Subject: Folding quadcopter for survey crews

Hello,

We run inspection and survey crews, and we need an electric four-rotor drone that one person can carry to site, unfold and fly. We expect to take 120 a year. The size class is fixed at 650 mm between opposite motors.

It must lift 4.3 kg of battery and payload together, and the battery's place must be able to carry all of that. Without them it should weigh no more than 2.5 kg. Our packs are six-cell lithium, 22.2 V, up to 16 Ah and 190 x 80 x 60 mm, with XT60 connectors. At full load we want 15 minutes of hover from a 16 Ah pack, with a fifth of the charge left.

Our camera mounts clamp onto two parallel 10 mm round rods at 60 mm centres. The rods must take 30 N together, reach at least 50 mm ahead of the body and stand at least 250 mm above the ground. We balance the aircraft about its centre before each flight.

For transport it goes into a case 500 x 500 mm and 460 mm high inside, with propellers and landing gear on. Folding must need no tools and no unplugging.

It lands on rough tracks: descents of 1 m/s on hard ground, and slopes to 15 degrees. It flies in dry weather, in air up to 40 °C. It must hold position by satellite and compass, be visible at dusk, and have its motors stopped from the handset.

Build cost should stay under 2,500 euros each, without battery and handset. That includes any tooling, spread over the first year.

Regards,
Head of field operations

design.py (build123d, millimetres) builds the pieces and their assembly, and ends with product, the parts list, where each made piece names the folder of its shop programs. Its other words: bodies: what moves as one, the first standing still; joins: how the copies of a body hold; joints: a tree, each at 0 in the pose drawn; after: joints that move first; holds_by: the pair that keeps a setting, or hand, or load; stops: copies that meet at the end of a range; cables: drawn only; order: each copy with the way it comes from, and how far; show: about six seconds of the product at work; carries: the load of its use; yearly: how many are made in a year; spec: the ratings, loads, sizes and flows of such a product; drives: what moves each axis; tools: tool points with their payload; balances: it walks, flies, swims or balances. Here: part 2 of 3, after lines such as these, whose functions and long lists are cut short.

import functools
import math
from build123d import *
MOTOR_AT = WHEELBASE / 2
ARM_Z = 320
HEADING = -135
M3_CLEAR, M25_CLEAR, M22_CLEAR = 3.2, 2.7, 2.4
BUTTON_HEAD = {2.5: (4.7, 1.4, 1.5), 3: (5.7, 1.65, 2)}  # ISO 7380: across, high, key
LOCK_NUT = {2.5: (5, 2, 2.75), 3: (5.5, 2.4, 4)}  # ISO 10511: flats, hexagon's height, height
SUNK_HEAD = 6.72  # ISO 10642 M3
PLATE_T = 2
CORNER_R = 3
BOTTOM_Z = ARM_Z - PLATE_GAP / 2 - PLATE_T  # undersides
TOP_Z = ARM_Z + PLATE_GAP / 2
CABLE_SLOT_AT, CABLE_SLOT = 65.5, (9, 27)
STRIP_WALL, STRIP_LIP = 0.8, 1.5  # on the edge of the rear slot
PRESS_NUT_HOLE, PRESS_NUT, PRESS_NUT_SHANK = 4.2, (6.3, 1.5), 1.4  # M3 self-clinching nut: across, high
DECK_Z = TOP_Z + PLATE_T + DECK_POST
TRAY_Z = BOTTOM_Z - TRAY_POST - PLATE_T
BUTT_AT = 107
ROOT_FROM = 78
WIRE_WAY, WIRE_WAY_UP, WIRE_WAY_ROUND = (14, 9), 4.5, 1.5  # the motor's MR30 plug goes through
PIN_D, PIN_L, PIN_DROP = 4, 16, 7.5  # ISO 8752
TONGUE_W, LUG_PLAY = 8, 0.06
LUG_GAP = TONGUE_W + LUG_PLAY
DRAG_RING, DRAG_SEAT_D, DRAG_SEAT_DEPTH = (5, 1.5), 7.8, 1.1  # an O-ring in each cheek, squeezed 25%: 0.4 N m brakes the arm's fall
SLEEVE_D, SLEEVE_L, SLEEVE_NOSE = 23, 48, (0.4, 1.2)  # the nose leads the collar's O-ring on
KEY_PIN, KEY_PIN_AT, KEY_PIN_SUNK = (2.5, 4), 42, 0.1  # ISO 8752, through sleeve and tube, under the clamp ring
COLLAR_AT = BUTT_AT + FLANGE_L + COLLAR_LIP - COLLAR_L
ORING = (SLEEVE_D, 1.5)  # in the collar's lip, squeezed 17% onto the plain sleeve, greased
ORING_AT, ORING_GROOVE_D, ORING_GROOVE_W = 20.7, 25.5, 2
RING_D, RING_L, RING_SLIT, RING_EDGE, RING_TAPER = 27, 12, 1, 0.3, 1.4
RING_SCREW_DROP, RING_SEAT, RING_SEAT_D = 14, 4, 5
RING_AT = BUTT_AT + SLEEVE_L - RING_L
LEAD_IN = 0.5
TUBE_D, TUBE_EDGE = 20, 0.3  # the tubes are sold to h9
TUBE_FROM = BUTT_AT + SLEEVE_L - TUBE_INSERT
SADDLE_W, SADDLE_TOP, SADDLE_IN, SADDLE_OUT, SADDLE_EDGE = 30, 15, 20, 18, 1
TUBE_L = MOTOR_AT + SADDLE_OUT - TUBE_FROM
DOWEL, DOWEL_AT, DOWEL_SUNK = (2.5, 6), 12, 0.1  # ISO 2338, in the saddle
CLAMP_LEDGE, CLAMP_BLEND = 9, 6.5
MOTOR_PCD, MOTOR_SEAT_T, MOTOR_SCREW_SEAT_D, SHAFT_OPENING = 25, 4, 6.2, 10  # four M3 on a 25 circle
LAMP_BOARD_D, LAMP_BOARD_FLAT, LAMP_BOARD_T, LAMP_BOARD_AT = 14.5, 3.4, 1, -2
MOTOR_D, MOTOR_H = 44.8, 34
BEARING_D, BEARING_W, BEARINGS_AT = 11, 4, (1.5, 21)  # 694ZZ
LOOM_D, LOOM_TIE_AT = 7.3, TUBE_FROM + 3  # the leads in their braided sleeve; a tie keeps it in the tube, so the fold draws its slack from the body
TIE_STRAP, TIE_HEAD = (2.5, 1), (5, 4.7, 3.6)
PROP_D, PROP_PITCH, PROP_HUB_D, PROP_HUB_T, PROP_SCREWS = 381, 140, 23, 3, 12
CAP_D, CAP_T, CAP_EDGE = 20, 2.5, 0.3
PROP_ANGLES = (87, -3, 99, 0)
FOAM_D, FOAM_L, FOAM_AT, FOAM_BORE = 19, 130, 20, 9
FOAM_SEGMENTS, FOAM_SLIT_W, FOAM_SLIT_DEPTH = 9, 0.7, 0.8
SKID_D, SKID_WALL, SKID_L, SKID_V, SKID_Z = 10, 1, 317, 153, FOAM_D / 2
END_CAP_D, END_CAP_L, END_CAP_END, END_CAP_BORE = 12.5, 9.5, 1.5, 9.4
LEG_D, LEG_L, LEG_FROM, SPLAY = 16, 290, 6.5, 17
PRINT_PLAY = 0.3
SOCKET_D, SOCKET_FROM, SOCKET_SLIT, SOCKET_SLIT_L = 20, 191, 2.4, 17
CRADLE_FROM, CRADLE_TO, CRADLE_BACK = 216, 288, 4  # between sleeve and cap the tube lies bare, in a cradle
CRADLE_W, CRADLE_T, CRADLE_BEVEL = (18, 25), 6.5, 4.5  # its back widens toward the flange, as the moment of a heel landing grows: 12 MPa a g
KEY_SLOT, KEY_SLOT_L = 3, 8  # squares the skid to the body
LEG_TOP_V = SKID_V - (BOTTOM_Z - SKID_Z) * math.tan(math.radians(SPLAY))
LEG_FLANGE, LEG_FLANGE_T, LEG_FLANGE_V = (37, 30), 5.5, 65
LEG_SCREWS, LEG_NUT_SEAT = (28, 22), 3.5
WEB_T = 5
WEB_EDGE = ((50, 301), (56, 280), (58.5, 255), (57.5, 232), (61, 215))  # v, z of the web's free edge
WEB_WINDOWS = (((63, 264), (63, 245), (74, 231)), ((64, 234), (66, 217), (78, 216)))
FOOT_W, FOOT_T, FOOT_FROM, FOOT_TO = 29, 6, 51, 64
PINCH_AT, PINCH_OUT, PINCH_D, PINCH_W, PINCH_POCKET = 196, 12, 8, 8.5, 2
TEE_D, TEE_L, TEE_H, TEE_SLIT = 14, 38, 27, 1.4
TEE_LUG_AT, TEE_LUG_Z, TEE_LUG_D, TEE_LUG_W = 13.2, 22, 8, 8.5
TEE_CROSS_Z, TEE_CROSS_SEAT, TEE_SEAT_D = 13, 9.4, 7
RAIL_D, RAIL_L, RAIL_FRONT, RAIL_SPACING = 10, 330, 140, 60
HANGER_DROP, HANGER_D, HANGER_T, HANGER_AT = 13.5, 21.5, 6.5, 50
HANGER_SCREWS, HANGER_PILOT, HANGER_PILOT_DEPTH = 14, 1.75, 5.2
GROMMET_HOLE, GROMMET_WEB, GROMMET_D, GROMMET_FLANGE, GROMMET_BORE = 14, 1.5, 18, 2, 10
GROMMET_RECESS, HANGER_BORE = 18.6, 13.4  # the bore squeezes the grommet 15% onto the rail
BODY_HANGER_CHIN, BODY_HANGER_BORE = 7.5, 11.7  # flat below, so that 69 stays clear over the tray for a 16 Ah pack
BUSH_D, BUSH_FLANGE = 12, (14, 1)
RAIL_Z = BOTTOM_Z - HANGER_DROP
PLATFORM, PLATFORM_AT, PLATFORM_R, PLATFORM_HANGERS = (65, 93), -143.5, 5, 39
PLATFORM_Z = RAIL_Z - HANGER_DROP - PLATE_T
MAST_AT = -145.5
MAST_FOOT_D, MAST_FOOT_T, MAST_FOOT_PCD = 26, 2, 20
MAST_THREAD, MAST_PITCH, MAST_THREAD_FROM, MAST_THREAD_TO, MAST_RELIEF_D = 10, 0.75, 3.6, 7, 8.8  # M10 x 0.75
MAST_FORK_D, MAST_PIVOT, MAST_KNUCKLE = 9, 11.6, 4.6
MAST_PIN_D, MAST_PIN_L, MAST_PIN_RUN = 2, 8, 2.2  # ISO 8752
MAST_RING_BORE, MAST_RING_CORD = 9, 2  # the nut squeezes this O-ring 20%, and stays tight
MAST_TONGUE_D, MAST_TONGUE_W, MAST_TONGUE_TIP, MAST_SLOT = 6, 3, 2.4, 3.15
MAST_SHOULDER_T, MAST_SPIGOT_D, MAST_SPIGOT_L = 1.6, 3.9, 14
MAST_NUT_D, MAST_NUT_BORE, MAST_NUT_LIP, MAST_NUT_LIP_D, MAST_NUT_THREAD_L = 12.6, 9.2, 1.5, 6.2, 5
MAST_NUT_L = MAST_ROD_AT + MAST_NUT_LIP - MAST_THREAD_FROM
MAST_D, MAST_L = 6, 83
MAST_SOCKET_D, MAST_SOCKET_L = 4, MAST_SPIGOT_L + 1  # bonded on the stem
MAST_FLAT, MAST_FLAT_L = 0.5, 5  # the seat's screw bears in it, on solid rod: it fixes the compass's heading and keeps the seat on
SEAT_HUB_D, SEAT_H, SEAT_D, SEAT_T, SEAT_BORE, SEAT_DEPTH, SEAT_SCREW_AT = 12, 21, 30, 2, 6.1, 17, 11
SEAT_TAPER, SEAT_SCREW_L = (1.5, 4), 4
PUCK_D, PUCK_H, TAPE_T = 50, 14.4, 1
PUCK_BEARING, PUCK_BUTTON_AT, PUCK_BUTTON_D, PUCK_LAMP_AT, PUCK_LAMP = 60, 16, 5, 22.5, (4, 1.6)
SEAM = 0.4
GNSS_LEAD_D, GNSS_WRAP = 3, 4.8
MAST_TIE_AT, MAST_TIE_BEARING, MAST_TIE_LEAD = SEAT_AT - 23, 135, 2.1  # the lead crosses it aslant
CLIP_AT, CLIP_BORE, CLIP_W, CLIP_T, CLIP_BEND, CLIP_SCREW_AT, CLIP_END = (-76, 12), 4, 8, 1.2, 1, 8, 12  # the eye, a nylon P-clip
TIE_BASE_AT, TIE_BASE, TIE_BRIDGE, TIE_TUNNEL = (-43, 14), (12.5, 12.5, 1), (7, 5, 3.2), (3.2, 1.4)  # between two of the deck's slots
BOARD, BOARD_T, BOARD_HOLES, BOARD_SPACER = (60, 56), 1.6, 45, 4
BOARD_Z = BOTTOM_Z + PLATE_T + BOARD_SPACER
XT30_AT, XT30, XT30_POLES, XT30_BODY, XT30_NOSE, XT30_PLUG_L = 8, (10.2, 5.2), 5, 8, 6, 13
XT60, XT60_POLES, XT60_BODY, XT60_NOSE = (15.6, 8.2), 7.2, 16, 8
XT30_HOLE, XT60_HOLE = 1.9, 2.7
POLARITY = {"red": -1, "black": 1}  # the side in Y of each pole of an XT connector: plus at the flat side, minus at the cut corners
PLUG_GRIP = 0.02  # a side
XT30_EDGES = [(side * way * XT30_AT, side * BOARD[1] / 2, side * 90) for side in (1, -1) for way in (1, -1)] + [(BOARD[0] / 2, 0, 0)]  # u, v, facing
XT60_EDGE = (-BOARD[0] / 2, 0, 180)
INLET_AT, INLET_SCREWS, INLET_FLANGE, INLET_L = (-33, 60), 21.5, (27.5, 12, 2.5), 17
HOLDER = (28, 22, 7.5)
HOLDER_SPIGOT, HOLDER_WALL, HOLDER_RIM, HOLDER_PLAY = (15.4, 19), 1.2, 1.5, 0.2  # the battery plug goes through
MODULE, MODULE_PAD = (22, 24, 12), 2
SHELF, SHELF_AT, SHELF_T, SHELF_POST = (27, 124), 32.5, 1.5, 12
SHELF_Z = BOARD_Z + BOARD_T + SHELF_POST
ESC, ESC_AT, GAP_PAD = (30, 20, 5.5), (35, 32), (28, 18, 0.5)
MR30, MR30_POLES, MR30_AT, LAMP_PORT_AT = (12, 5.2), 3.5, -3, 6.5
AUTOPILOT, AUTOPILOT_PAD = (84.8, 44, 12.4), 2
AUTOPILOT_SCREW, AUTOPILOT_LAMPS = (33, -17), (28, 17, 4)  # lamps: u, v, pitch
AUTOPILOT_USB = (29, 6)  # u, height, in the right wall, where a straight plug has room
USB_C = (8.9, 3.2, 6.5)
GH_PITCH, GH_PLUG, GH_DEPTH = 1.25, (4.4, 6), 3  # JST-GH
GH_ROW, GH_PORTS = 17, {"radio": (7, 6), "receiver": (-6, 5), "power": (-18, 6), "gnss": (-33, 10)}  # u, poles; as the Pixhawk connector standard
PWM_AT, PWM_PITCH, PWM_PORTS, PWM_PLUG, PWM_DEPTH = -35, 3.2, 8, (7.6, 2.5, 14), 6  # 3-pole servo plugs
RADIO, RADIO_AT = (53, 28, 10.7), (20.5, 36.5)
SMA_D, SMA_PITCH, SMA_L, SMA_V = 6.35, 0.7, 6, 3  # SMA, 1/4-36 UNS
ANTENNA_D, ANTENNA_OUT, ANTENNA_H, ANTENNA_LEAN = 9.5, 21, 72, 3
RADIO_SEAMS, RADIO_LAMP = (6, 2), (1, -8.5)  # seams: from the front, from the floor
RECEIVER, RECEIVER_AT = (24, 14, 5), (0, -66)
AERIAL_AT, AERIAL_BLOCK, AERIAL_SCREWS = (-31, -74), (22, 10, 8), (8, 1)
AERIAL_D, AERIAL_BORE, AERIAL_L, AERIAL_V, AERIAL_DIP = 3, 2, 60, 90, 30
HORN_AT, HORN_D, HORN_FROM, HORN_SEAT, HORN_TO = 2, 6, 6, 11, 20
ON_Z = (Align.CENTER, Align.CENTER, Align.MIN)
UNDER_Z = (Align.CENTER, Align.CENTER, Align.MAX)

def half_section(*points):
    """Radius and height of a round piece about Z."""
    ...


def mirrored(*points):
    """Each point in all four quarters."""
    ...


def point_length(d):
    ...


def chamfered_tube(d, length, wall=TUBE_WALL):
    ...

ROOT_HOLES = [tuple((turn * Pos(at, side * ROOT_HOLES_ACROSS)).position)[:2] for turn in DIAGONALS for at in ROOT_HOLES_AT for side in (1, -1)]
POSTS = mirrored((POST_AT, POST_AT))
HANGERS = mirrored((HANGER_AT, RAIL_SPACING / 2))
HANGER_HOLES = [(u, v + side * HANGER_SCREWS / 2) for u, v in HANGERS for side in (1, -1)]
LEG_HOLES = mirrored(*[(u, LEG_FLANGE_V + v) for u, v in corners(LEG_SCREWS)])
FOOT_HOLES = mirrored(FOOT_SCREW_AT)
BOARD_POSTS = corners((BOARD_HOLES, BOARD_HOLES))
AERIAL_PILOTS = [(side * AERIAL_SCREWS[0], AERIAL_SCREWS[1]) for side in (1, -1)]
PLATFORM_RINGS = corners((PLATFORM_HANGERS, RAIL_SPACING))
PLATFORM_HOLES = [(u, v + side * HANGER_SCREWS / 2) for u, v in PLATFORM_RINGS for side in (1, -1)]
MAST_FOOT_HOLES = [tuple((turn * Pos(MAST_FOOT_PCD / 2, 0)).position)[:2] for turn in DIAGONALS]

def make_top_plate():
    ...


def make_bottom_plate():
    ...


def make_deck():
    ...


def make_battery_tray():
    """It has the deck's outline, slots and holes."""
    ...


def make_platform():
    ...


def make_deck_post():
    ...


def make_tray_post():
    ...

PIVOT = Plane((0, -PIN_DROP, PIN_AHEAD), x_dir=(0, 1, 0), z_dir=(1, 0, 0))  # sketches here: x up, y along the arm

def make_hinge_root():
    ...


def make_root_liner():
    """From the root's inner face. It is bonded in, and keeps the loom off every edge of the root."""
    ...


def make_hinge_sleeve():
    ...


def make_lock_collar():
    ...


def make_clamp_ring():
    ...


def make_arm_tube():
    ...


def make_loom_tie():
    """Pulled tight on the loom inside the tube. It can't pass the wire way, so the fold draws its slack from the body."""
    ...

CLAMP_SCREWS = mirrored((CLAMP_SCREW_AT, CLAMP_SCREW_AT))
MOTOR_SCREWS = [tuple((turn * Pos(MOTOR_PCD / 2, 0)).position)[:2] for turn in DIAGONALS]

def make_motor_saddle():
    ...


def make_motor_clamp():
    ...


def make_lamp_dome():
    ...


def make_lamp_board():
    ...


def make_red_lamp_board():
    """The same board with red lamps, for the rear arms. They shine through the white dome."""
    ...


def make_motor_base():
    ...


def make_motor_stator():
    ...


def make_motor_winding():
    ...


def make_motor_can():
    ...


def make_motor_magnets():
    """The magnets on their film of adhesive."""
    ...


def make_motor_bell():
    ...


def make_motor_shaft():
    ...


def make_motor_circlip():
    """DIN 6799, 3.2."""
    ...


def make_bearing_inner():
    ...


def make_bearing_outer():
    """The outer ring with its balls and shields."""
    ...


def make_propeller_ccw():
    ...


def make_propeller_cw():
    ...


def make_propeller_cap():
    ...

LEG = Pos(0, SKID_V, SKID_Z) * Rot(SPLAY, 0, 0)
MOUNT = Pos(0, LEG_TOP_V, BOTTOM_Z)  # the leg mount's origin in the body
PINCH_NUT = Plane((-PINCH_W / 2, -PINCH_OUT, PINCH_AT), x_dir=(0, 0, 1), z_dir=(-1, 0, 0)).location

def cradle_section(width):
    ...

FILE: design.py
def make_leg_mount():
    body = MOUNT.inverse()
    leg, side = Plane(body * LEG), Plane(body * Plane.YZ.location)
    foot_z, knee_at, top = TRAY_Z - FOOT_T, SOCKET_FROM + SOCKET_SLIT_L + 6, LEG_FROM + LEG_L
    knee = (LEG * Pos(0, 0, knee_at)).position
    with BuildPart() as mount:
        with Locations(leg.offset(SOCKET_FROM)):
            Cylinder(SOCKET_D / 2, LEG_L / 2, align=ON_Z)
        loft([leg.offset(at) * cradle_section(width) for at, width in zip((knee_at, top + SOCKET_D / 2), CRADLE_W)])
        split(bisect_by=Plane.XY, keep=Keep.BOTTOM)
        with BuildSketch():
            with Locations((0, LEG_FLANGE_V - LEG_TOP_V)):
                RectangleRounded(*LEG_FLANGE, CORNER_R)
        extrude(amount=-LEG_FLANGE_T)
        with BuildSketch(side) as web:
            with BuildLine():
                Spline(*WEB_EDGE)
                Polyline(WEB_EDGE[-1], (WEB_EDGE[-1][0], TRAY_Z), (FOOT_FROM, TRAY_Z), (FOOT_FROM, foot_z), (FOOT_TO, foot_z - 2), (knee.Y, knee.Z), (LEG_TOP_V, WEB_EDGE[0][1]), WEB_EDGE[0])
            make_face()
            for window in WEB_WINDOWS:
                with BuildSketch(mode=Mode.SUBTRACT) as opening:
                    Polygon(*window, align=None)
                    fillet(opening.vertices(), 1.2)
        extrude(amount=WEB_T / 2, both=True)
        with BuildSketch(Plane(body * Pos(0, (FOOT_FROM + FOOT_TO) / 2, foot_z))):  # the foot under the battery tray
            RectangleRounded(FOOT_W, FOOT_TO - FOOT_FROM, CORNER_R)
        extrude(amount=FOOT_T)
        with BuildSketch(Plane(leg.location * Plane.YZ.offset(PINCH_W / 2).location)):  # the pinch lug
            with Locations((-PINCH_OUT / 2 - PINCH_D / 4, PINCH_AT)):
                SlotOverall(PINCH_OUT + PINCH_D / 2, PINCH_D)
        extrude(amount=-PINCH_W - PINCH_POCKET)
        with BuildSketch(Plane(leg.location * PINCH_NUT)):  # holds the nut from turning
            RegularPolygon((LOCK_NUT[2.5][0] + PRINT_PLAY) / 2, 6, major_radius=False)
        extrude(amount=SOCKET_D, mode=Mode.SUBTRACT)
        with Locations(leg):
            bore = (LEG_D + PRINT_PLAY) / 2
            with Locations((0, 0, top)):
                Cylinder(bore, LEG_L / 2, align=UNDER_Z, mode=Mode.SUBTRACT)
                Cylinder(bore - 2, LEG_D, align=ON_Z, mode=Mode.SUBTRACT)  # powder leaves here
            with Locations((0, 0, SOCKET_FROM)):
                Cone(bore + LEAD_IN, bore, 2 * LEAD_IN, align=ON_Z, mode=Mode.SUBTRACT)
                Box(SOCKET_SLIT, SOCKET_D, SOCKET_SLIT_L, align=(Align.CENTER, Align.MAX, Align.MIN), mode=Mode.SUBTRACT)
            with Locations((0, -PINCH_OUT, PINCH_AT)):
                Cylinder(M25_CLEAR / 2, PINCH_W, rotation=(0, 90, 0), mode=Mode.SUBTRACT)
        with BuildSketch(Plane(leg.location * Plane.YZ.location)):  # open outward, between sleeve and cap
            with Locations((-CRADLE_BACK, CRADLE_FROM)):
                RectangleRounded(SOCKET_D, CRADLE_TO - CRADLE_FROM, CORNER_R, align=Align.MIN)
        extrude(amount=SOCKET_D, both=True, mode=Mode.SUBTRACT)
        with BuildSketch(Plane(leg.location * Plane.XZ.location)):  # the key, across the cap
            with Locations((0, top - KEY_SLOT_L + LEAD_IN)):
                RectangleRounded(KEY_SLOT - PRINT_PLAY, KEY_SLOT_L + 2, 1.3, align=(Align.CENTER, Align.MIN))
        extrude(amount=bore + 1, both=True)
        screws = [(u, v - LEG_TOP_V) for u, v in LEG_HOLES if v > 0]
        with Locations(*screws):
            Cylinder(M3_CLEAR / 2, LEG_FLANGE_T, align=UNDER_Z, mode=Mode.SUBTRACT)
        with BuildSketch(Plane.XY.offset(-LEG_NUT_SEAT)):  # pockets hold the nuts from turning
            with Locations(*screws):
                RegularPolygon((LOCK_NUT[3][0] + PRINT_PLAY) / 2, 6, major_radius=False)
        extrude(amount=-LOCK_NUT[3][2], mode=Mode.SUBTRACT)
        with Locations(*[body * Pos(u, v, foot_z) for u, v in FOOT_HOLES if v > 0]):
            Cylinder(M3_CLEAR / 2, FOOT_T, align=ON_Z, mode=Mode.SUBTRACT)
    return mount.part


def make_leg_tube():
    with BuildPart() as leg:
        add(chamfered_tube(LEG_D, LEG_L))
        with Locations((0, 0, TEE_CROSS_Z - LEG_FROM)):
            Cylinder(M25_CLEAR / 2, 2 * LEG_D, rotation=(90, 0, 0), mode=Mode.SUBTRACT)
        with BuildSketch(Plane.XZ):
            with Locations((0, LEG_L)):
                SlotOverall(2 * KEY_SLOT_L, KEY_SLOT, rotation=90)
        extrude(amount=LEG_D, both=True, mode=Mode.SUBTRACT)
    return leg.part


def make_tee():
    leg_bore, skid_bore = (LEG_D + PRINT_PLAY) / 2, (SKID_D + PRINT_PLAY) / 2
    with BuildPart() as tee:
        Cylinder(TEE_D / 2, TEE_L, rotation=(0, 90, 0))
        revolve(half_section((0, -1), (TEE_D / 2 - 1.5, -1), (SOCKET_D / 2, LEG_FROM), (SOCKET_D / 2, TEE_H - LEAD_IN), (SOCKET_D / 2 - LEAD_IN, TEE_H), (0, TEE_H)), Axis.Z)
        with BuildSketch(Plane.XZ):
            with Locations((0, TEE_LUG_Z)):
                RectangleRounded(2 * TEE_LUG_AT + TEE_LUG_D, TEE_LUG_D, 2.5)
        extrude(amount=TEE_LUG_W / 2, both=True)
        revolve(half_section((0, LEG_FROM), (leg_bore, LEG_FROM), (leg_bore, TEE_H - LEAD_IN), (leg_bore + LEAD_IN, TEE_H), (0, TEE_H)), Axis.Z, mode=Mode.SUBTRACT)
        Cylinder(skid_bore, TEE_L, rotation=(0, 90, 0), mode=Mode.SUBTRACT)
        chamfer(tee.edges().filter_by(GeomType.CIRCLE).filter_by(lambda e: abs(abs(e.arc_center.X) - TEE_L / 2) < 0.01), 0.4)
        Box(TEE_L, TEE_SLIT, TEE_H, align=ON_Z, mode=Mode.SUBTRACT)  # the screws close this slit on the leg; the skid is bonded in
        with BuildSketch(Plane.XZ):
            with Locations((TEE_LUG_AT, TEE_LUG_Z), (-TEE_LUG_AT, TEE_LUG_Z), (0, TEE_CROSS_Z)):
                Circle(M25_CLEAR / 2)
        extrude(amount=SOCKET_D, both=True, mode=Mode.SUBTRACT)
        with Locations(*[Plane((0, side * TEE_CROSS_SEAT, TEE_CROSS_Z), z_dir=(0, side, 0)) for side in (1, -1)]):
            Cylinder(TEE_SEAT_D / 2, 2, align=ON_Z, mode=Mode.SUBTRACT)
    return tee.part


def make_skid_tube():
    return chamfered_tube(SKID_D, SKID_L, SKID_WALL)


def make_foam_sleeve():
    with BuildPart() as foam:
        Cylinder(FOAM_D / 2, FOAM_L, align=ON_Z)
        with Locations(*[(0, 0, k * FOAM_L / FOAM_SEGMENTS) for k in range(1, FOAM_SEGMENTS)]):
            Cylinder(FOAM_D / 2, FOAM_SLIT_W, mode=Mode.SUBTRACT)
            Cylinder(FOAM_D / 2 - FOAM_SLIT_DEPTH, FOAM_SLIT_W)
        Cylinder(FOAM_BORE / 2, FOAM_L, align=ON_Z, mode=Mode.SUBTRACT)
    return foam.part


def make_end_cap():
    with BuildPart() as cap:
        with Locations((0, 0, END_CAP_END)):
            Cylinder(END_CAP_D / 2, END_CAP_L, align=UNDER_Z)
        fillet(cap.edges().group_by(Axis.Z)[-1], 1)
        Cylinder(END_CAP_BORE / 2, END_CAP_L, align=UNDER_Z, mode=Mode.SUBTRACT)
        Cylinder(1.2, END_CAP_L, mode=Mode.SUBTRACT)
    return cap.part


# ---- Payload rails

def make_rail():
    return chamfered_tube(RAIL_D, RAIL_L)


def hanger_blank(bore):
    """Z along the rail, Y toward the plate."""
    with BuildPart() as hanger:
        with BuildSketch():
            Circle(HANGER_D / 2)
            Rectangle(HANGER_D, HANGER_DROP, align=(Align.CENTER, Align.MIN))
            Circle(bore / 2, mode=Mode.SUBTRACT)
        extrude(amount=HANGER_T / 2, both=True)
        with Locations(*[Plane((side * HANGER_SCREWS / 2, HANGER_DROP, 0), z_dir=(0, 1, 0)) for side in (1, -1)]):
            Cylinder(HANGER_PILOT / 2, HANGER_PILOT_DEPTH, align=UNDER_Z, mode=Mode.SUBTRACT)
    return hanger.part


def make_rail_hanger():
    with BuildPart() as hanger:
        add(hanger_blank(HANGER_BORE))
        with Locations(Pos(0, 0, GROMMET_WEB / 2), Rot(180, 0, 0) * Pos(0, 0, GROMMET_WEB / 2)):
            Cylinder(GROMMET_RECESS / 2, HANGER_T, align=ON_Z, mode=Mode.SUBTRACT)
    return hanger.part


def make_body_hanger():
    with BuildPart() as hanger:
        add(hanger_blank(BODY_HANGER_BORE))
        chamfer(hanger.edges().filter_by(GeomType.CIRCLE).filter_by(lambda edge: abs(edge.radius - BODY_HANGER_BORE / 2) < 0.01), 0.3)
        split(bisect_by=Plane.ZX.offset(-BODY_HANGER_CHIN))
    return hanger.part


def make_rail_bush():
    """The body hanger's bore squeezes it 15% onto the rail."""
    with BuildPart() as bush:
        Cylinder(BUSH_D / 2, HANGER_T)
        with Locations(*[(0, 0, side * (HANGER_T + BUSH_FLANGE[1]) / 2) for side in (1, -1)]):
            Cylinder(BUSH_FLANGE[0] / 2, BUSH_FLANGE[1])
        Cylinder(RAIL_D / 2, 2 * HANGER_T, mode=Mode.SUBTRACT)
        chamfer(bush.edges().filter_by(GeomType.CIRCLE).group_by(SortBy.RADIUS)[0], LEAD_IN)
    return bush.part


def make_grommet():
    height = GROMMET_WEB + 2 * GROMMET_FLANGE
    with BuildPart() as grommet:
        Cylinder(GROMMET_D / 2, height)
        Cylinder(GROMMET_BORE / 2, height, mode=Mode.SUBTRACT)
        fillet(grommet.edges().filter_by(GeomType.CIRCLE), 0.8)
        revolve(half_section((GROMMET_HOLE / 2, -GROMMET_WEB / 2), (GROMMET_D, -GROMMET_WEB / 2), (GROMMET_D, GROMMET_WEB / 2), (GROMMET_HOLE / 2, GROMMET_WEB / 2)), Axis.Z, mode=Mode.SUBTRACT)
    return grommet.part


# ---- Folding mast; it folds toward -X

def make_mast_foot():
    top, r = MAST_PIVOT + MAST_KNUCKLE, MAST_FORK_D / 2
    with BuildPart() as foot:
        revolve(half_section(
            (0, 0), (MAST_FOOT_D / 2, 0), (MAST_FOOT_D / 2, MAST_FOOT_T - 0.3), (MAST_FOOT_D / 2 - 0.3, MAST_FOOT_T), (MAST_RELIEF_D / 2, MAST_FOOT_T), (MAST_RELIEF_D / 2, MAST_THREAD_FROM),
            (MAST_THREAD / 2, MAST_THREAD_FROM), (MAST_THREAD / 2, MAST_THREAD_TO - LEAD_IN), (r, MAST_THREAD_TO), (r, top - 0.3), (r - 0.3, top), (0, top)), Axis.Z)
        with Locations((0, 0, MAST_PIVOT - MAST_TONGUE_D / 2)):  # the tongue lies on this floor when folded
            Box(MAST_THREAD, MAST_SLOT, top, align=ON_Z, mode=Mode.SUBTRACT)
        with BuildSketch(Plane((0, 0, MAST_PIVOT), x_dir=(1, 0, 0), z_dir=(0, -1, 0))):
            Rectangle(MAST_THREAD, MAST_THREAD, align=(Align.MAX, Align.MIN))
            Circle(MAST_KNUCKLE, mode=Mode.SUBTRACT)
            Circle(MAST_PIN_D / 2)
        extrude(amount=MAST_THREAD, both=True, mode=Mode.SUBTRACT)
        with Locations(*MAST_FOOT_HOLES):
            Hole(M25_CLEAR / 2)
    return foot.part


def make_mast_stem():
    """From the pivot."""
    shoulder, spigot = MAST_KNUCKLE + MAST_SHOULDER_T, MAST_SPIGOT_D / 2
    with BuildPart() as stem:
        revolve(half_section(
            (0, -MAST_TONGUE_TIP), (MAST_TONGUE_D / 4, -MAST_TONGUE_TIP), (MAST_TONGUE_D / 2, 0), (MAST_TONGUE_D / 2, MAST_KNUCKLE), (MAST_FORK_D / 2, MAST_KNUCKLE), (MAST_FORK_D / 2, shoulder),
            (spigot, shoulder), (spigot, shoulder + MAST_SPIGOT_L - LEAD_IN), (spigot - LEAD_IN, shoulder + MAST_SPIGOT_L), (0, shoulder + MAST_SPIGOT_L)), Axis.Z)
        with Locations(*[(0, side * (MAST_TONGUE_W + MAST_FORK_D) / 2, MAST_KNUCKLE) for side in (1, -1)]):
            Box(MAST_FORK_D, MAST_FORK_D, MAST_FORK_D, align=UNDER_Z, mode=Mode.SUBTRACT)
        Cylinder(MAST_PIN_RUN / 2, MAST_FORK_D, rotation=(90, 0, 0), mode=Mode.SUBTRACT)
    return stem.part


def make_mast_nut():
    r, lip = MAST_NUT_D / 2, MAST_NUT_L - MAST_NUT_LIP
    with BuildPart() as nut:  # knurled outside
        revolve(half_section(
            (MAST_THREAD / 2, 0), (r - 0.3, 0), (r, 0.3), (r, MAST_NUT_L - LEAD_IN), (r - LEAD_IN, MAST_NUT_L), (MAST_NUT_LIP_D / 2, MAST_NUT_L), (MAST_NUT_LIP_D / 2, lip), (MAST_NUT_BORE / 2, lip),
            (MAST_NUT_BORE / 2, MAST_NUT_THREAD_L), (MAST_THREAD / 2, MAST_NUT_THREAD_L)), Axis.Z)
    return nut.part


MAST_FLAT_AT = MAST_L - SEAT_DEPTH + SEAT_SCREW_AT


def make_mast_rod():
    socket = MAST_SOCKET_D / 2
    with BuildPart() as rod:
        Cylinder(MAST_D / 2, MAST_L, align=ON_Z)
        chamfer(rod.edges().group_by(Axis.Z)[-1], TUBE_EDGE)
        revolve(half_section((0, 0), (socket + TUBE_EDGE, 0), (socket, TUBE_EDGE), (socket, MAST_SOCKET_L), (0, MAST_SOCKET_L + point_length(MAST_SOCKET_D))), Axis.Z, mode=Mode.SUBTRACT)
        with Locations((0, MAST_D / 2, MAST_FLAT_AT)):
            Box(MAST_D, 2 * MAST_FLAT, MAST_FLAT_L, mode=Mode.SUBTRACT)
    return rod.part


def tie_round(bundle, head_y):
    """A cable tie, pulled tight on a section in XY; its head stands on the section at head_y."""
    width, thick = TIE_STRAP
    with BuildPart() as tie:
        extrude(offset(bundle, thick, mode=Mode.PRIVATE), width / 2, both=True)
        with Locations((0, head_y + TIE_HEAD[2] / 2, 0)):
            Box(TIE_HEAD[0], TIE_HEAD[2], TIE_HEAD[1])
        with Locations((0, head_y + thick, 0)):  # the pawl's pocket
            Box(2 * thick, TIE_HEAD[2], width, align=(Align.CENTER, Align.MIN, Align.CENTER), mode=Mode.SUBTRACT)
        extrude(bundle, width, both=True, mode=Mode.SUBTRACT)
    return tie.part


def make_mast_tie():
    """Round the rod and the GNSS lead, which lies toward X."""
    with BuildSketch() as bundle:
        Circle(MAST_D / 2)
        with Locations((GNSS_WRAP + GNSS_LEAD_D / 2 - MAST_TIE_LEAD, 0)):
            Circle(MAST_TIE_LEAD)
        make_hull()
    return tie_round(bundle.sketch, MAST_D / 2)


TIE_ROOF, TIED_LEAD = TIE_BASE[2] + TIE_TUNNEL[1], TIE_BRIDGE[2] + GNSS_LEAD_D / 2  # from the base's adhesive face


def make_tie_base():
    """The lead runs along X, over the bridge; the tie goes under it."""
    with BuildPart() as base:
        Box(*TIE_BASE, align=ON_Z)
        fillet(base.edges().filter_by(Axis.Z), TIE_BASE[2])
        Box(*TIE_BRIDGE, align=ON_Z)
        with Locations((0, 0, TIE_BASE[2])):
            Box(TIE_TUNNEL[0], TIE_BRIDGE[1], TIE_TUNNEL[1], align=ON_Z, mode=Mode.SUBTRACT)
    return base.part


def make_lead_tie():
    """Round the base's bridge and the GNSS lead, which lies toward Y."""
    with BuildSketch() as bundle:
        with Locations((0, TIE_ROOF)):
            Rectangle(TIE_BRIDGE[1], TIE_BRIDGE[2] - TIE_ROOF, align=(Align.CENTER, Align.MIN))
        with Locations((0, TIED_LEAD)):
            Circle(GNSS_LEAD_D / 2)
        make_hull()
    return tie_round(bundle.sketch, TIED_LEAD + GNSS_LEAD_D / 2)


CLIP_AXIS, CLIP_TOP = CLIP_BORE / 2 + CLIP_T, 2 * CLIP_T + 0.2


def make_lead_clip():
    """The lead runs along Y; the screw is at +X."""
    loop, bend, upper = (CLIP_BORE + CLIP_T) / 2, CLIP_BEND + CLIP_T / 2, CLIP_TOP - CLIP_T / 2  # to the middle of the band
    fall = math.degrees(math.asin((CLIP_AXIS - upper - bend) / (loop + bend)))
    knee = (loop + bend) * math.cos(math.radians(fall))
    with BuildPart() as clip:
        with BuildLine(Plane.XZ) as band:
            Line((CLIP_END, CLIP_T / 2), (0, CLIP_T / 2))
            CenterArc((0, CLIP_AXIS), loop, -90, -270 - fall)
            CenterArc((knee, upper + bend), bend, 180 - fall, 90 + fall)
            Line((knee, upper), (CLIP_END, upper))
        with BuildSketch(Plane((CLIP_END, 0, CLIP_T / 2), x_dir=(0, 1, 0), z_dir=(-1, 0, 0))):
            Rectangle(CLIP_W, CLIP_T)
        sweep(path=band.line)
        with Locations((CLIP_SCREW_AT, 0)):
            Cylinder(M3_CLEAR / 2, CLIP_TOP, align=ON_Z, mode=Mode.SUBTRACT)
        fillet(clip.edges().filter_by(Axis.Z).group_by(Axis.X)[-1], 0.4 * CLIP_W)
    return clip.part


def make_puck_seat():
    hub, bore = SEAT_HUB_D / 2, SEAT_BORE / 2
    with BuildPart() as seat:
        revolve(half_section((bore, 0), (hub - SEAT_TAPER[0], 0), (hub, SEAT_TAPER[1]), (hub, SEAT_H - SEAT_T), (SEAT_D / 2 - 0.3, SEAT_H - SEAT_T), (SEAT_D / 2, SEAT_H - SEAT_T + 0.3), (SEAT_D / 2, SEAT_H),
                             (0, SEAT_H), (0, SEAT_DEPTH), (bore, SEAT_DEPTH)), Axis.Z)
        with Locations(Plane((0, 0, SEAT_SCREW_AT), z_dir=(0, 1, 0))):
            Cylinder(3 / 2, SEAT_HUB_D, align=ON_Z, mode=Mode.SUBTRACT)
    return seat.part


def make_gnss_puck():
    r, waist = PUCK_D / 2, PUCK_H / 2
    with BuildPart() as puck:
        with BuildSketch(Plane.XZ):
            with BuildLine():
                Polyline((0, PUCK_H), (0, 0), (r - 7, 0))
                Spline((r - 7, 0), (r - 1.6, 3.2), (r, waist), tangents=((1, 0.2), (0, 1)))
                Spline((r, waist), (r - 3, waist + 3.6), (r / 2, PUCK_H - 0.8), (0, PUCK_H), tangents=((0, 1), (-1, 0)))
            make_face()
        revolve(axis=Axis.Z)
        with BuildSketch(Plane.XY.offset(waist + 1).rotated((0, 0, PUCK_BEARING))):  # the gaps round the safety button and its lamp
            with Locations((PUCK_BUTTON_AT, 0)):
                Circle(PUCK_BUTTON_D / 2 + SEAM)
                Circle(PUCK_BUTTON_D / 2, mode=Mode.SUBTRACT)
            with Locations((PUCK_LAMP_AT, 0)):
                SlotOverall(PUCK_LAMP[0] + 2 * SEAM, PUCK_LAMP[1] + 2 * SEAM)
                SlotOverall(*PUCK_LAMP, mode=Mode.SUBTRACT)
        extrude(amount=PUCK_H, mode=Mode.SUBTRACT)
    return puck.part


# ---- Electronics

def at_edge(u, v, angle):
    return Pos(u, v) * Rot(0, 0, angle)


def contacts(body, poles):
    return [Pos(-body, side * poles / 2) for side in (1, -1)]


def make_power_board():
    with BuildPart() as board:
        with BuildSketch():
            RectangleRounded(*BOARD, CORNER_R)
            with Locations(*BOARD_POSTS):
                Circle(M3_CLEAR / 2, mode=Mode.SUBTRACT)
            with Locations(*[at_edge(*edge) for edge in XT30_EDGES]), Locations(*contacts(XT30_BODY, XT30_POLES)):
                Circle(XT30_HOLE / 2, mode=Mode.SUBTRACT)
            with Locations(at_edge(*XT60_EDGE)), Locations(*contacts(XT60_BODY, XT60_POLES)):
                Circle(XT60_HOLE / 2, mode=Mode.SUBTRACT)
        extrude(amount=BOARD_T)
    return board.part


def keyed(size, wall=0):
    """The section of an XT connector, across X: two cut corners key it, at the minus pole."""
    with BuildSketch(Plane.YZ) as sketch:
        Rectangle(size[0] - 2 * wall, size[1] - 2 * wall)
        chamfer(sketch.vertices().group_by(Axis((0, 0, 0), (POLARITY["black"], 0, 0)))[-1], size[1] / 4)
    return sketch.sketch


def make_xt30_socket():
    """On the board, with its nose beyond the edge at x = 0."""
    with BuildPart() as socket:
        Box(XT30_BODY, *XT30, align=(Align.MAX, Align.CENTER, Align.CENTER))
        extrude(keyed(XT30, 0.6 - PLUG_GRIP), XT30_NOSE)
        with Locations(*contacts(XT30_BODY, XT30_POLES)):
            Cylinder(XT30_HOLE / 2 - 0.15, XT30[1] / 2 + BOARD_T + 1, align=UNDER_Z)
    return socket.part


def make_cable_plug(size):
    """XT30 or MR30."""
    with BuildPart() as plug:
        extrude(keyed(size), XT30_PLUG_L)
        extrude(keyed(size, 0.6), XT30_NOSE + 0.3, mode=Mode.SUBTRACT)
    return plug.part


def make_xt60_socket():
    """On the board, with its mouth at x = 0."""
    with BuildPart() as socket:
        Box(XT60_BODY, *XT60, align=(Align.MAX, Align.CENTER, Align.CENTER))
        extrude(keyed(XT60, 0.8), -XT60_NOSE - 0.3, mode=Mode.SUBTRACT)
        with Locations(*contacts(XT60_BODY, XT60_POLES)):
            Cylinder(XT60_HOLE / 2 - 0.15, XT60[1] / 2 + BOARD_T + 1, align=UNDER_Z)
    return socket.part


MODULE_FLOOR = MODULE_PAD - BOARD_SPACER - BOARD_T - XT60[1] / 2
MODULE_INPUT = Pos(XT60_NOSE + MODULE[0] / 2, -MODULE[1] / 2, MODULE_FLOOR + MODULE[2] / 2) * Rot(0, 0, -90)


def make_power_module():
    """The current and voltage sensor in its sleeve, with an XT60 plug on its end and an XT60 socket in its side."""
    with BuildPart() as module:
        with Locations((XT60_NOSE, 0, MODULE_FLOOR)):
            Box(*MODULE, align=(Align.MIN, Align.CENTER, Align.MIN))
        fillet(module.edges().filter_by(Axis.X), 1.5)
        extrude(keyed(XT60), XT60_NOSE)
        extrude(keyed(XT60, 0.8 - PLUG_GRIP), -XT60_NOSE)
        extrude(MODULE_INPUT * keyed(XT60, 0.8), -XT60_NOSE - 0.3, mode=Mode.SUBTRACT)
    return module.part


def make_battery_plug():
    """XT60, on the inlet's leads."""
    with BuildPart() as plug:
        extrude(keyed(XT60), XT60_BODY - XT60_NOSE)
        extrude(keyed(XT60, 0.8 - PLUG_GRIP), -XT60_NOSE)
    return plug.part


def make_inlet_holder():
    """From the plate's underside. It shrouds the inlet's solder cups, and its spigot keeps the leads off the plate's cut edge."""
    with BuildPart() as holder:
        with BuildSketch():
            RectangleRounded(*HOLDER[:2], CORNER_R)
        extrude(amount=-HOLDER[2])
        with BuildSketch():
            RectangleRounded(*HOLDER_SPIGOT, CORNER_R)
        extrude(amount=PLATE_T + HOLDER_RIM)
        with BuildSketch():
            RectangleRounded(*[size - 2 * HOLDER_WALL for size in HOLDER_SPIGOT], CORNER_R - HOLDER_WALL)
            with Locations(*mirrored((INLET_SCREWS / 2, 0))):
                Circle(M25_CLEAR / 2)
        extrude(amount=HOLDER[2], both=True, mode=Mode.SUBTRACT)
        fillet(holder.edges().group_by(Axis.Z)[-1], LEAD_IN)
    return holder.part


INLET_MOUTH = Rot(0, 90, 0) * Rot(-90, 0, 0)  # turns a connector's X down, and its plus pole forward


def make_battery_inlet():
    """XT60 panel plug, from its flange's back; the battery's socket enters from below."""
    with BuildPart() as inlet:
        with BuildSketch():
            RectangleRounded(*INLET_FLANGE[:2], CORNER_R)
            with Locations(*mirrored((INLET_SCREWS / 2, 0))):
                Circle(2.5 / 2, mode=Mode.SUBTRACT)
        extrude(amount=-INLET_FLANGE[2])
        extrude(INLET_MOUTH * keyed(XT60), INLET_L)
        extrude(Pos(0, 0, XT60_NOSE - INLET_L) * INLET_MOUTH * keyed(XT60, 0.8), XT60_NOSE, mode=Mode.SUBTRACT)
        with Locations(*mirrored((XT60_POLES / 2, 0))):
            Cylinder(1.75, INLET_L - 1, align=UNDER_Z)
    return inlet.part


def make_controller_shelf():
    """It carries two speed controllers over the power board, and gives their 5 W to the air between the plates."""
    with BuildPart() as shelf:
        with BuildSketch():
            RectangleRounded(*SHELF, CORNER_R)
            with Locations(*[(u - SHELF_AT, v) for u, v in BOARD_POSTS if u > 0]):
                Circle(M3_CLEAR / 2, mode=Mode.SUBTRACT)
        extrude(amount=SHELF_T)
    return shelf.part


def gh_width(poles):
    return (poles + 1) * GH_PITCH


MOTOR_PORT = Pos(0, MR30_AT, 0)
LAMP_PORT = Plane((-GH_DEPTH, LAMP_PORT_AT, 0), x_dir=(0, 1, 0), z_dir=(1, 0, 0)).location
PWM_PLACES = [(PWM_AT, (k - (PWM_PORTS - 1) / 2) * PWM_PITCH) for k in range(PWM_PORTS)]


def make_speed_controller():
    """The board in its shrink sleeve, with the motor's and the lamp's sockets in its end at x = 0."""
    with BuildPart() as esc:
        Box(*ESC, align=(Align.MAX, Align.CENTER, Align.CENTER))
        fillet(esc.edges().filter_by(Axis.X), 1)
        extrude(MOTOR_PORT * keyed(MR30, 0.6 - PLUG_GRIP), XT30_NOSE)
        with Locations(LAMP_PORT):
            Box(gh_width(2), *GH_PLUG, align=ON_Z, mode=Mode.SUBTRACT)
    return esc.part

def make_autopilot():
    with BuildPart() as case:
        Box(*AUTOPILOT, align=ON_Z)
        fillet(case.edges().filter_by(Axis.Z), 2)
        chamfer(case.edges().group_by(Axis.Z)[-1], 0.6)
        top = Plane.XY.offset(AUTOPILOT[2])
        with BuildSketch(top):
            for u, poles in GH_PORTS.values():
                with Locations((u, GH_ROW), (u, -GH_ROW)):
                    Rectangle(gh_width(poles), GH_PLUG[0])
        extrude(amount=-GH_DEPTH, mode=Mode.SUBTRACT)
        with BuildSketch(top):
            with Locations(*PWM_PLACES):
                Rectangle(*PWM_PLUG[:2])
        extrude(amount=-PWM_DEPTH, mode=Mode.SUBTRACT)
        with BuildSketch(top):  # four lamp windows, and the sunk head of the lid's screw
            with Locations(AUTOPILOT_LAMPS[:2]), GridLocations(AUTOPILOT_LAMPS[2], 0, 4, 1):
                Circle(0.8)
            with Locations(AUTOPILOT_SCREW):
                Circle(2)
                Circle(2 - SEAM, mode=Mode.SUBTRACT)
                RegularPolygon(0.75, 6)
        extrude(amount=-2 * SEAM, mode=Mode.SUBTRACT)
        with BuildSketch(Plane.XZ.offset(AUTOPILOT[1] / 2)):
            with Locations(AUTOPILOT_USB):
                SlotOverall(*USB_C[:2])
        extrude(amount=-USB_C[2], mode=Mode.SUBTRACT)
    return case.part


def make_gh_plug(poles):
    thick, high = GH_PLUG
    with BuildPart() as plug:
        Box(gh_width(poles), thick + 2 * PLUG_GRIP, high, align=ON_Z)
        with Locations((0, thick / 2, GH_DEPTH + 0.5)):  # its latch
            Box(gh_width(poles) / 2, 2, high - GH_DEPTH - 0.5, align=ON_Z)
    return plug.part


def make_throttle_plug():
    with BuildPart() as plug:
        Box(PWM_PLUG[0], PWM_PLUG[1] + 2 * PLUG_GRIP, PWM_PLUG[2], align=ON_Z)
    return plug.part


SMA = Plane((RADIO[0] / 2, SMA_V, RADIO[2] / 2), x_dir=(0, 0, 1), z_dir=(1, 0, 0))


def make_radio():
    with BuildPart() as radio:
        Box(*RADIO, align=ON_Z)
        fillet(radio.edges(), 1.2)
        with BuildPart(mode=Mode.SUBTRACT):  # the seams of its end cap and its floor, and its lamp's window
            with Locations((RADIO[0] / 2 - RADIO_SEAMS[0], 0, 0)):
                Box(SEAM, *RADIO[1:], align=ON_Z)
            with Locations((0, 0, RADIO_SEAMS[1])):
                Box(*RADIO[:2], SEAM)
            with Locations(RADIO_LAMP):
                Cylinder(1, RADIO[2], align=ON_Z)
            Box(RADIO[0] - 2 * SEAM, RADIO[1] - 2 * SEAM, RADIO[2] - SEAM, align=ON_Z, mode=Mode.SUBTRACT)
        with Locations(SMA):
            Cylinder(SMA_D / 2, SMA_L, align=ON_Z)
    return radio.part


def make_antenna():
    """Z along its SMA nut; the whip stands along X."""
    r = ANTENNA_D / 2
    with BuildPart() as antenna:
        Cylinder(r - 0.6, ANTENNA_OUT, align=ON_Z)
        with Locations((0, 0, ANTENNA_OUT)):
            Sphere(r + 0.3)
        with Locations(Plane((0, 0, ANTENNA_OUT), z_dir=(1, 0, 0))):
            Cone(r, r - 0.9, ANTENNA_H, align=ON_Z)
        fillet(antenna.edges().group_by(Axis.X)[-1], 2)
        Cylinder(SMA_D / 2, SMA_L + 0.5, align=ON_Z, mode=Mode.SUBTRACT)
    return antenna.part


def make_receiver():
    with BuildPart() as receiver:
        Box(*RECEIVER, align=ON_Z)
        fillet(receiver.edges().filter_by(Axis.X), 1)
    return receiver.part


HORNS = [Pos(side * HORN_AT, 0, AERIAL_BLOCK[2]) * Rot(90 + AERIAL_DIP, 0, 0) * Rot(0, side * AERIAL_V / 2, 0) for side in (1, -1)]  # Z along each aerial


def make_aerial_holder():
    """On the bottom plate's right edge. It holds the receiver's two aerials out and down in a V, clear of the plates."""
    with BuildPart() as holder:
        Box(*AERIAL_BLOCK, align=ON_Z)
        fillet(holder.edges().filter_by(Axis.Z), 1)
        with Locations(*HORNS):
            with Locations((0, 0, HORN_FROM)):
                Cylinder(HORN_D / 2, HORN_TO - HORN_FROM, align=ON_Z)
            with Locations((0, 0, HORN_TO)):
                CounterSinkHole((AERIAL_D + PRINT_PLAY) / 2, AERIAL_D / 2 + LEAD_IN, HORN_TO - HORN_SEAT, counter_sink_angle=90)
            Cylinder(AERIAL_BORE / 2, 2 * HORN_SEAT, mode=Mode.SUBTRACT)
        with Locations(*AERIAL_PILOTS):
            Cylinder(HANGER_PILOT / 2, HANGER_PILOT_DEPTH, align=ON_Z, mode=Mode.SUBTRACT)
    return holder.part


def make_pad(length, width, thick):
    """Self-adhesive foam, or gap filler."""
    with BuildPart() as tape:
        with BuildSketch():
            RectangleRounded(length, width, min(length, width) / 4)
        extrude(amount=thick)
    return tape.part


# ---- Standard parts

def hex_socket(key, top):
    with BuildSketch(Plane.XY.offset(top)) as sketch:
        RegularPolygon(key / 2, 6, major_radius=False)
    return sketch.sketch


def shank(d, length):
    return (0, -length), (d / 2 - 0.3, -length), (d / 2, 0.3 - length)


def make_button_screw(d, length):
    across, high, key = BUTTON_HEAD[d]
    with BuildPart() as screw:
        with BuildSketch(Plane.XZ):
            with BuildLine():
                Polyline((0.65 * key, high), (0, high), *shank(d, length), (d / 2, 0), (across / 2, 0), (across / 2, 0.25))
                RadiusArc((across / 2, 0.25), (0.65 * key, high), -across / 2)
            make_face()
        revolve(axis=Axis.Z)
        extrude(hex_socket(key, high), -0.65 * high, mode=Mode.SUBTRACT)
    return screw.part


def make_cap_screw(d, length):
    r = d / 2 + (1 if d < 3 else 1.25)
    with BuildPart() as screw:
        revolve(half_section(*shank(d, length), (d / 2, 0), (r, 0), (r, d - 0.25), (r - 0.25, d), (0, d)), Axis.Z)
        extrude(hex_socket(d - 0.5, d), -d / 2, mode=Mode.SUBTRACT)
    return screw.part


def make_sunk_screw(length):
    with BuildPart() as screw:
        revolve(half_section(*shank(3, length), (3 / 2, (3 - SUNK_HEAD) / 2), (SUNK_HEAD / 2, 0), (0, 0)), Axis.Z)
        extrude(hex_socket(2, 0), -1.3, mode=Mode.SUBTRACT)
    return screw.part


def make_set_screw():
    with BuildPart() as screw:
        revolve(half_section(*shank(3, SEAT_SCREW_L), (3 / 2, 0), (0, 0)), Axis.Z)
        extrude(hex_socket(1.5, 0), -1.2, mode=Mode.SUBTRACT)
    return screw.part


def make_tapping_screw():
    with BuildPart() as screw:
        revolve(half_section((0, -6.5), (0.2, -6.5), (1.1, -4.75), (1.1, 0), (2.1, 0), (2.1, 1.05), (1.4, 1.8), (0, 1.8)), Axis.Z)
        with Locations((0, 0, 1.8)), PolarLocations(0, 2, 0, 180):
            Box(2.2, 0.5, 1, align=UNDER_Z, mode=Mode.SUBTRACT)
    return screw.part


def make_lock_nut(d):
    flats, hexagon, high = LOCK_NUT[d]
    with BuildPart() as nut:
        with BuildSketch():
            RegularPolygon(flats / 2, 6, major_radius=False)
        extrude(amount=hexagon)
        with Locations((0, 0, hexagon)):
            Cone(flats / 2 - 0.15, flats / 2 - 0.5, high - hexagon, align=ON_Z)
        Cylinder(d / 2, high, align=ON_Z, mode=Mode.SUBTRACT)
    return nut.part


def make_press_nut():
    """It stands on z = 0; the sheet flows into its shank."""
    with BuildPart() as nut:
        Cylinder(PRESS_NUT[0] / 2, PRESS_NUT[1], align=ON_Z)
        chamfer(nut.edges().group_by(Axis.Z)[-1], 0.3)
        Cylinder(PRESS_NUT_HOLE / 2 + 0.02, PRESS_NUT_SHANK, align=UNDER_Z)
        Cylinder(3 / 2, 2 * PRESS_NUT[1], mode=Mode.SUBTRACT)
    return nut.part


def make_spring_pin(d, length):
    """ISO 8752, drawn as its hole closes it. The slot lies toward Y, in the line of the load."""
    wall = d / 5
    with BuildPart() as pin:
        Cylinder(d / 2, length, align=ON_Z)
        chamfer(pin.edges().filter_by(GeomType.CIRCLE), wall / 2)
        Cylinder(d / 2 - wall, length, align=ON_Z, mode=Mode.SUBTRACT)
        Box(0.6 * wall, d, length, align=(Align.CENTER, Align.MIN, Align.MIN), mode=Mode.SUBTRACT)
    return pin.part


def make_dowel(d, length):
    """ISO 2338."""
    with BuildPart() as pin:
        Cylinder(d / 2, length, align=ON_Z)
        chamfer(pin.edges().filter_by(GeomType.CIRCLE), d / 10)
    return pin.part


def make_standoff(length):
    with BuildPart() as part:
        with BuildSketch():
            RegularPolygon(LOCK_NUT[3][0] / 2, 6, major_radius=False)
            Circle(3 / 2, mode=Mode.SUBTRACT)
        extrude(amount=length)
    return part.part


def make_plain_ring(d, length):
    """A spacer for M3."""
    with BuildPart() as ring:
        Cylinder(d / 2, length, align=ON_Z)
        Cylinder(M3_CLEAR / 2, length, align=ON_Z, mode=Mode.SUBTRACT)
    return ring.part


def make_o_ring(bore, cord):
    with BuildPart() as ring:
        Torus((bore + cord) / 2, cord / 2)
    return ring.part


def make_edge_strip():
    """A rubber U section, laid round the slot."""
    def slot(grown):
        return RectangleRounded(CABLE_SLOT[0] + 2 * grown, CABLE_SLOT[1] + 2 * grown, CORNER_R + grown)
    with BuildPart() as strip:
        with BuildSketch(Plane.XY.offset(-STRIP_WALL), Plane.XY.offset(PLATE_T)):
            slot(STRIP_LIP)
        extrude(amount=STRIP_WALL)
        with BuildSketch():
            slot(0)
        extrude(amount=PLATE_T)
        with BuildSketch():
            slot(-STRIP_WALL)
        extrude(amount=2 * PLATE_T, both=True, mode=Mode.SUBTRACT)
    return strip.part


# ---- Places

BODY = Rot(0, 0, HEADING)
OVER = Rot(180, 0, 0)
ARMS = [Rot(0, 0, 90 * k) * Pos(0, 0, ARM_Z) for k in range(4)]
SIDES = [BODY, BODY * Rot(0, 0, 180)]
LEGS = [side * LEG for side in SIDES]
SKID_ENDS = [leg * Rot(0, way * 90, 0) for leg in LEGS for way in (1, -1)]
MOTORS = [arm * Pos(MOTOR_AT, 0, SADDLE_TOP) for arm in ARMS]
ROTORS = [motor * Rot(0, 0, angle - 90 * k) for k, (motor, angle) in enumerate(zip(MOTORS, PROP_ANGLES))]
CAP_Z = MOTOR_H + PROP_HUB_T
MAST = BODY * Pos(MAST_AT, 0, PLATFORM_Z + PLATE_T)
CLIP = BODY * Pos(*CLIP_AT, TOP_Z + PLATE_T) * Rot(0, 0, -90)
TIE_BASE_PLACE = BODY * Pos(*TIE_BASE_AT, DECK_Z) * OVER
PILOT = BODY * Pos(0, 0, TOP_Z + PLATE_T + AUTOPILOT_PAD)
RADIO_PLACE = BODY * Pos(*RADIO_AT, TOP_Z + PLATE_T + TAPE_T)
RECEIVER_PLACE = BODY * Pos(*RECEIVER_AT, BOTTOM_Z + PLATE_T + TAPE_T)
AERIAL_PLACE = BODY * Pos(*AERIAL_AT, BOTTOM_Z + PLATE_T)
QUARTERS = [(-1, 1), (-1, -1), (1, -1), (1, 1)]  # the signs of u and v at each arm
ESC_Z = SHELF_Z + SHELF_T + GAP_PAD[2] + ESC[2] / 2
ESC_PLACES = [BODY * Pos(su * ESC_AT[0], sv * ESC_AT[1], ESC_Z) * Rot(0, 0, -sv * 90) for su, sv in QUARTERS]
GH_PLACES = {port: PILOT * Pos(u, GH_ROW, AUTOPILOT[2] - GH_DEPTH) for port, (u, _) in GH_PORTS.items()}
XT30_PLACES = [BODY * Pos(0, 0, BOARD_Z + BOARD_T + XT30[1] / 2) * at_edge(*edge) for edge in XT30_EDGES]
XT60_PLACE = BODY * Pos(0, 0, BOARD_Z + BOARD_T + XT60[1] / 2) * at_edge(*XT60_EDGE)
ALONG_X = Plane.YZ.location  # turns a piece's Z onto X, and its Y up
BODY_RINGS = [BODY * Pos(u, v, RAIL_Z) * ALONG_X for u, v in HANGERS]
RINGS = [BODY * Pos(PLATFORM_AT + u, v, RAIL_Z) * OVER * ALONG_X for u, v in PLATFORM_RINGS]


def along(x):
    """On each arm, at x from the centre."""
    return [arm * Pos(x, 0, 0) * ALONG_X for arm in ARMS]


def down(points, z, frame=BODY):
    """Screws that go in from above, and nuts that stand on z."""
    return [frame * Pos(u, v, z) for u, v in points]


def up(points, z, frame=BODY):
    return [place * OVER for place in down(points, z, frame)]


def facing(frame, at, way):
    return frame * Plane(at, z_dir=way).location


def copies(piece, places):
    return [place * piece for place in places]


if __name__ == "__main__":
    m3x6, m3x8, m3x10, m3x12 = (make_button_screw(3, length) for length in (6, 8, 10, 12))
    m25x8, m25x12 = (make_button_screw(2.5, length) for length in (8, 12))
    m3_nut, m25_nut = make_lock_nut(3), make_lock_nut(2.5)
    assembly = Compound(children=[
        BODY * Pos(0, 0, BOTTOM_Z) * make_bottom_plate(),  # Bottom plate-1
        BODY * Pos(0, 0, TOP_Z) * make_top_plate(),  # Top plate-1
        BODY * Pos(-CABLE_SLOT_AT, 0, TOP_Z) * make_edge_strip(),  # Edge strip-1
        BODY * Pos(0, 0, DECK_Z) * make_deck(),  # Deck-1
        BODY * Pos(0, 0, TRAY_Z) * make_battery_tray(),  # Battery tray-1
        *copies(make_deck_post(), down(POSTS, TOP_Z + PLATE_T)),  # Deck post
        *copies(make_tray_post(), down(POSTS, TRAY_Z + PLATE_T)),  # Tray post
        *copies(m3x8, up(POSTS, TOP_Z) + down(POSTS, DECK_Z + PLATE_T) + down(POSTS, BOTTOM_Z + PLATE_T) + up(POSTS, TRAY_Z)),  # Post screw
        *copies(make_cap_screw(3, 8), up(ROOT_HOLES, BOTTOM_Z) + down(ROOT_HOLES, TOP_Z + PLATE_T)),  # Root screw
        *copies(make_hinge_root(), along(BUTT_AT)),  # Hinge root
        *copies(make_root_liner(), along(ROOT_FROM)),  # Root liner
        *copies(make_hinge_sleeve(), along(BUTT_AT)),  # Hinge sleeve
        *copies(make_spring_pin(PIN_D, PIN_L), [p * PIVOT.offset(-PIN_L / 2).location for p in along(BUTT_AT)]),  # Hinge pin
        *copies(make_o_ring(*DRAG_RING), [p * PIVOT.offset(side * (LUG_GAP + TONGUE_W - 2 * DRAG_SEAT_DEPTH) / 4).location for p in along(BUTT_AT) for side in (1, -1)]),  # Drag ring
        *copies(make_o_ring(*ORING), along(COLLAR_AT + ORING_AT + ORING_GROOVE_W / 2)),  # O-ring
        *copies(make_lock_collar(), along(COLLAR_AT)),  # Lock collar
        *copies(make_clamp_ring(), along(RING_AT)),  # Clamp ring
        *copies(make_cap_screw(2.5, 10), [facing(p, (RING_SEAT, -RING_SCREW_DROP, RING_L / 2), (1, 0, 0)) for p in along(RING_AT)]),  # Ring screw
        *copies(make_arm_tube(), along(TUBE_FROM)),  # Arm tube
        *copies(make_spring_pin(*KEY_PIN), [arm * Pos(BUTT_AT + KEY_PIN_AT, 0, SLEEVE_D / 2 - KEY_PIN_SUNK - KEY_PIN[1]) for arm in ARMS]),  # Key pin
        *copies(make_loom_tie(), [p * Pos(0, WIRE_WAY_UP, 0) for p in along(LOOM_TIE_AT)]),  # Loom tie
        *copies(make_motor_saddle(), along(MOTOR_AT)),  # Motor saddle
        *copies(make_dowel(*DOWEL), [motor * Pos(DOWEL_AT, 0, -DOWEL_SUNK - DOWEL[1]) for motor in MOTORS]),  # Saddle dowel
        *copies(make_motor_clamp(), along(MOTOR_AT)),  # Motor clamp
        *copies(make_cap_screw(2.5, 16), [p for motor in MOTORS for p in up(CLAMP_SCREWS, -SADDLE_TOP - CLAMP_LEDGE, motor)]),  # Clamp screw
        *copies(m3x8, [p for motor in MOTORS for p in up(MOTOR_SCREWS, -MOTOR_SEAT_T, motor)]),  # Motor screw
        *copies(make_lamp_dome(), along(TUBE_FROM + TUBE_L)),  # Lamp dome
        *copies(make_red_lamp_board(), along(TUBE_FROM + TUBE_L + LAMP_BOARD_AT)[:2]),  # Red lamp board
        *copies(make_lamp_board(), along(TUBE_FROM + TUBE_L + LAMP_BOARD_AT)[2:]),  # Lamp board
        *copies(make_motor_base(), MOTORS),  # Motor base
        *copies(make_motor_stator(), MOTORS),  # Motor stator
        *copies(make_motor_winding(), MOTORS),  # Motor winding
        *copies(make_bearing_outer(), [motor * Pos(0, 0, z) for motor in MOTORS for z in BEARINGS_AT]),  # Motor bearing outer ring
        *copies(make_bearing_inner(), [rotor * Pos(0, 0, z) for rotor in ROTORS for z in BEARINGS_AT]),  # Motor bearing inner ring
        *copies(make_motor_shaft(), ROTORS),  # Motor shaft
        *copies(make_motor_circlip(), ROTORS),  # Motor circlip
        *copies(make_motor_bell(), ROTORS),  # Motor bell
        *copies(make_motor_can(), ROTORS),  # Motor can
        *copies(make_motor_magnets(), ROTORS),  # Motor magnets
        *copies(make_propeller_ccw(), [rotor * Pos(0, 0, MOTOR_H) for rotor in ROTORS[0::2]]),  # Propeller CCW
        *copies(make_propeller_cw(), [rotor * Pos(0, 0, MOTOR_H) for rotor in ROTORS[1::2]]),  # Propeller CW
        *copies(make_propeller_cap(), [rotor * Pos(0, 0, CAP_Z) for rotor in ROTORS]),  # Propeller cap
        *copies(make_sunk_screw(10), [p for rotor in ROTORS for p in down(mirrored((PROP_SCREWS / 2, 0)), CAP_Z + CAP_T, rotor)]),  # Propeller screw
        *copies(make_leg_mount(), [side * MOUNT for side in SIDES]),  # Leg mount
        *copies(m3x10, down(LEG_HOLES, BOTTOM_Z + PLATE_T)),  # Leg mount screw
        *copies(m3_nut, up(LEG_HOLES, BOTTOM_Z - LEG_NUT_SEAT)),  # Leg mount nut
        *copies(m3x10, up(FOOT_HOLES, TRAY_Z - FOOT_T)),  # Tray screw
        *copies(make_press_nut(), down(FOOT_HOLES, TRAY_Z + PLATE_T)),  # Tray nut
        *copies(m25x12, [facing(leg, (PINCH_W / 2, -PINCH_OUT, PINCH_AT), (1, 0, 0)) for leg in LEGS]),  # Pinch screw
        *copies(m25_nut, [leg * PINCH_NUT for leg in LEGS]),  # Pinch nut
        *copies(make_leg_tube(), [leg * Pos(0, 0, LEG_FROM) for leg in LEGS]),  # Leg tube
        *copies(make_tee(), LEGS),  # Tee
        *copies(m25x12, [facing(leg, (x, TEE_LUG_W / 2, TEE_LUG_Z), (0, 1, 0)) for leg in LEGS for x in (TEE_LUG_AT, -TEE_LUG_AT)]),  # Tee screw
        *copies(m25_nut, [facing(leg, (x, -TEE_LUG_W / 2, TEE_LUG_Z), (0, -1, 0)) for leg in LEGS for x in (TEE_LUG_AT, -TEE_LUG_AT)]),  # Tee nut
        *copies(make_button_screw(2.5, 22), [facing(leg, (0, TEE_CROSS_SEAT, TEE_CROSS_Z), (0, 1, 0)) for leg in LEGS]),  # Cross screw
        *copies(m25_nut, [facing(leg, (0, -TEE_CROSS_SEAT, TEE_CROSS_Z), (0, -1, 0)) for leg in LEGS]),  # Cross nut
        *copies(make_skid_tube(), [end * Pos(0, 0, -SKID_L / 2) for end in SKID_ENDS[0::2]]),  # Skid tube
        *copies(make_foam_sleeve(), [end * Pos(0, 0, FOAM_AT) for end in SKID_ENDS]),  # Foam sleeve
        *copies(make_end_cap(), [end * Pos(0, 0, SKID_L / 2) for end in SKID_ENDS]),  # End cap
        *copies(make_rail(), [BODY * Pos(RAIL_FRONT - RAIL_L, side * RAIL_SPACING / 2, RAIL_Z) * ALONG_X for side in (-1, 1)]),  # Rail
        *copies(make_body_hanger(), BODY_RINGS),  # Body hanger
        *copies(make_rail_bush(), BODY_RINGS),  # Rail bush
        *copies(make_rail_hanger(), RINGS),  # Rail hanger
        *copies(make_grommet(), RINGS),  # Grommet
        *copies(make_tapping_screw(), down(HANGER_HOLES, BOTTOM_Z + PLATE_T) + up(PLATFORM_HOLES, PLATFORM_Z, BODY * Pos(PLATFORM_AT, 0))),  # Hanger screw
        BODY * Pos(PLATFORM_AT, 0, PLATFORM_Z) * make_platform(),  # Platform-1
        MAST * make_mast_foot(),  # Mast foot-1
        *copies(m25x8, down(MAST_FOOT_HOLES, MAST_FOOT_T, MAST)),  # Mast foot screw
        *copies(m25_nut, up(MAST_FOOT_HOLES, -PLATE_T, MAST)),  # Mast foot nut
        MAST * Pos(0, MAST_PIN_L / 2, MAST_PIVOT) * Rot(90, 0, 0) * make_spring_pin(MAST_PIN_D, MAST_PIN_L),  # Mast pin-1
        MAST * Pos(0, 0, (MAST_FOOT_T + MAST_THREAD_FROM) / 2) * make_o_ring(MAST_RING_BORE, MAST_RING_CORD),  # Mast O-ring-1
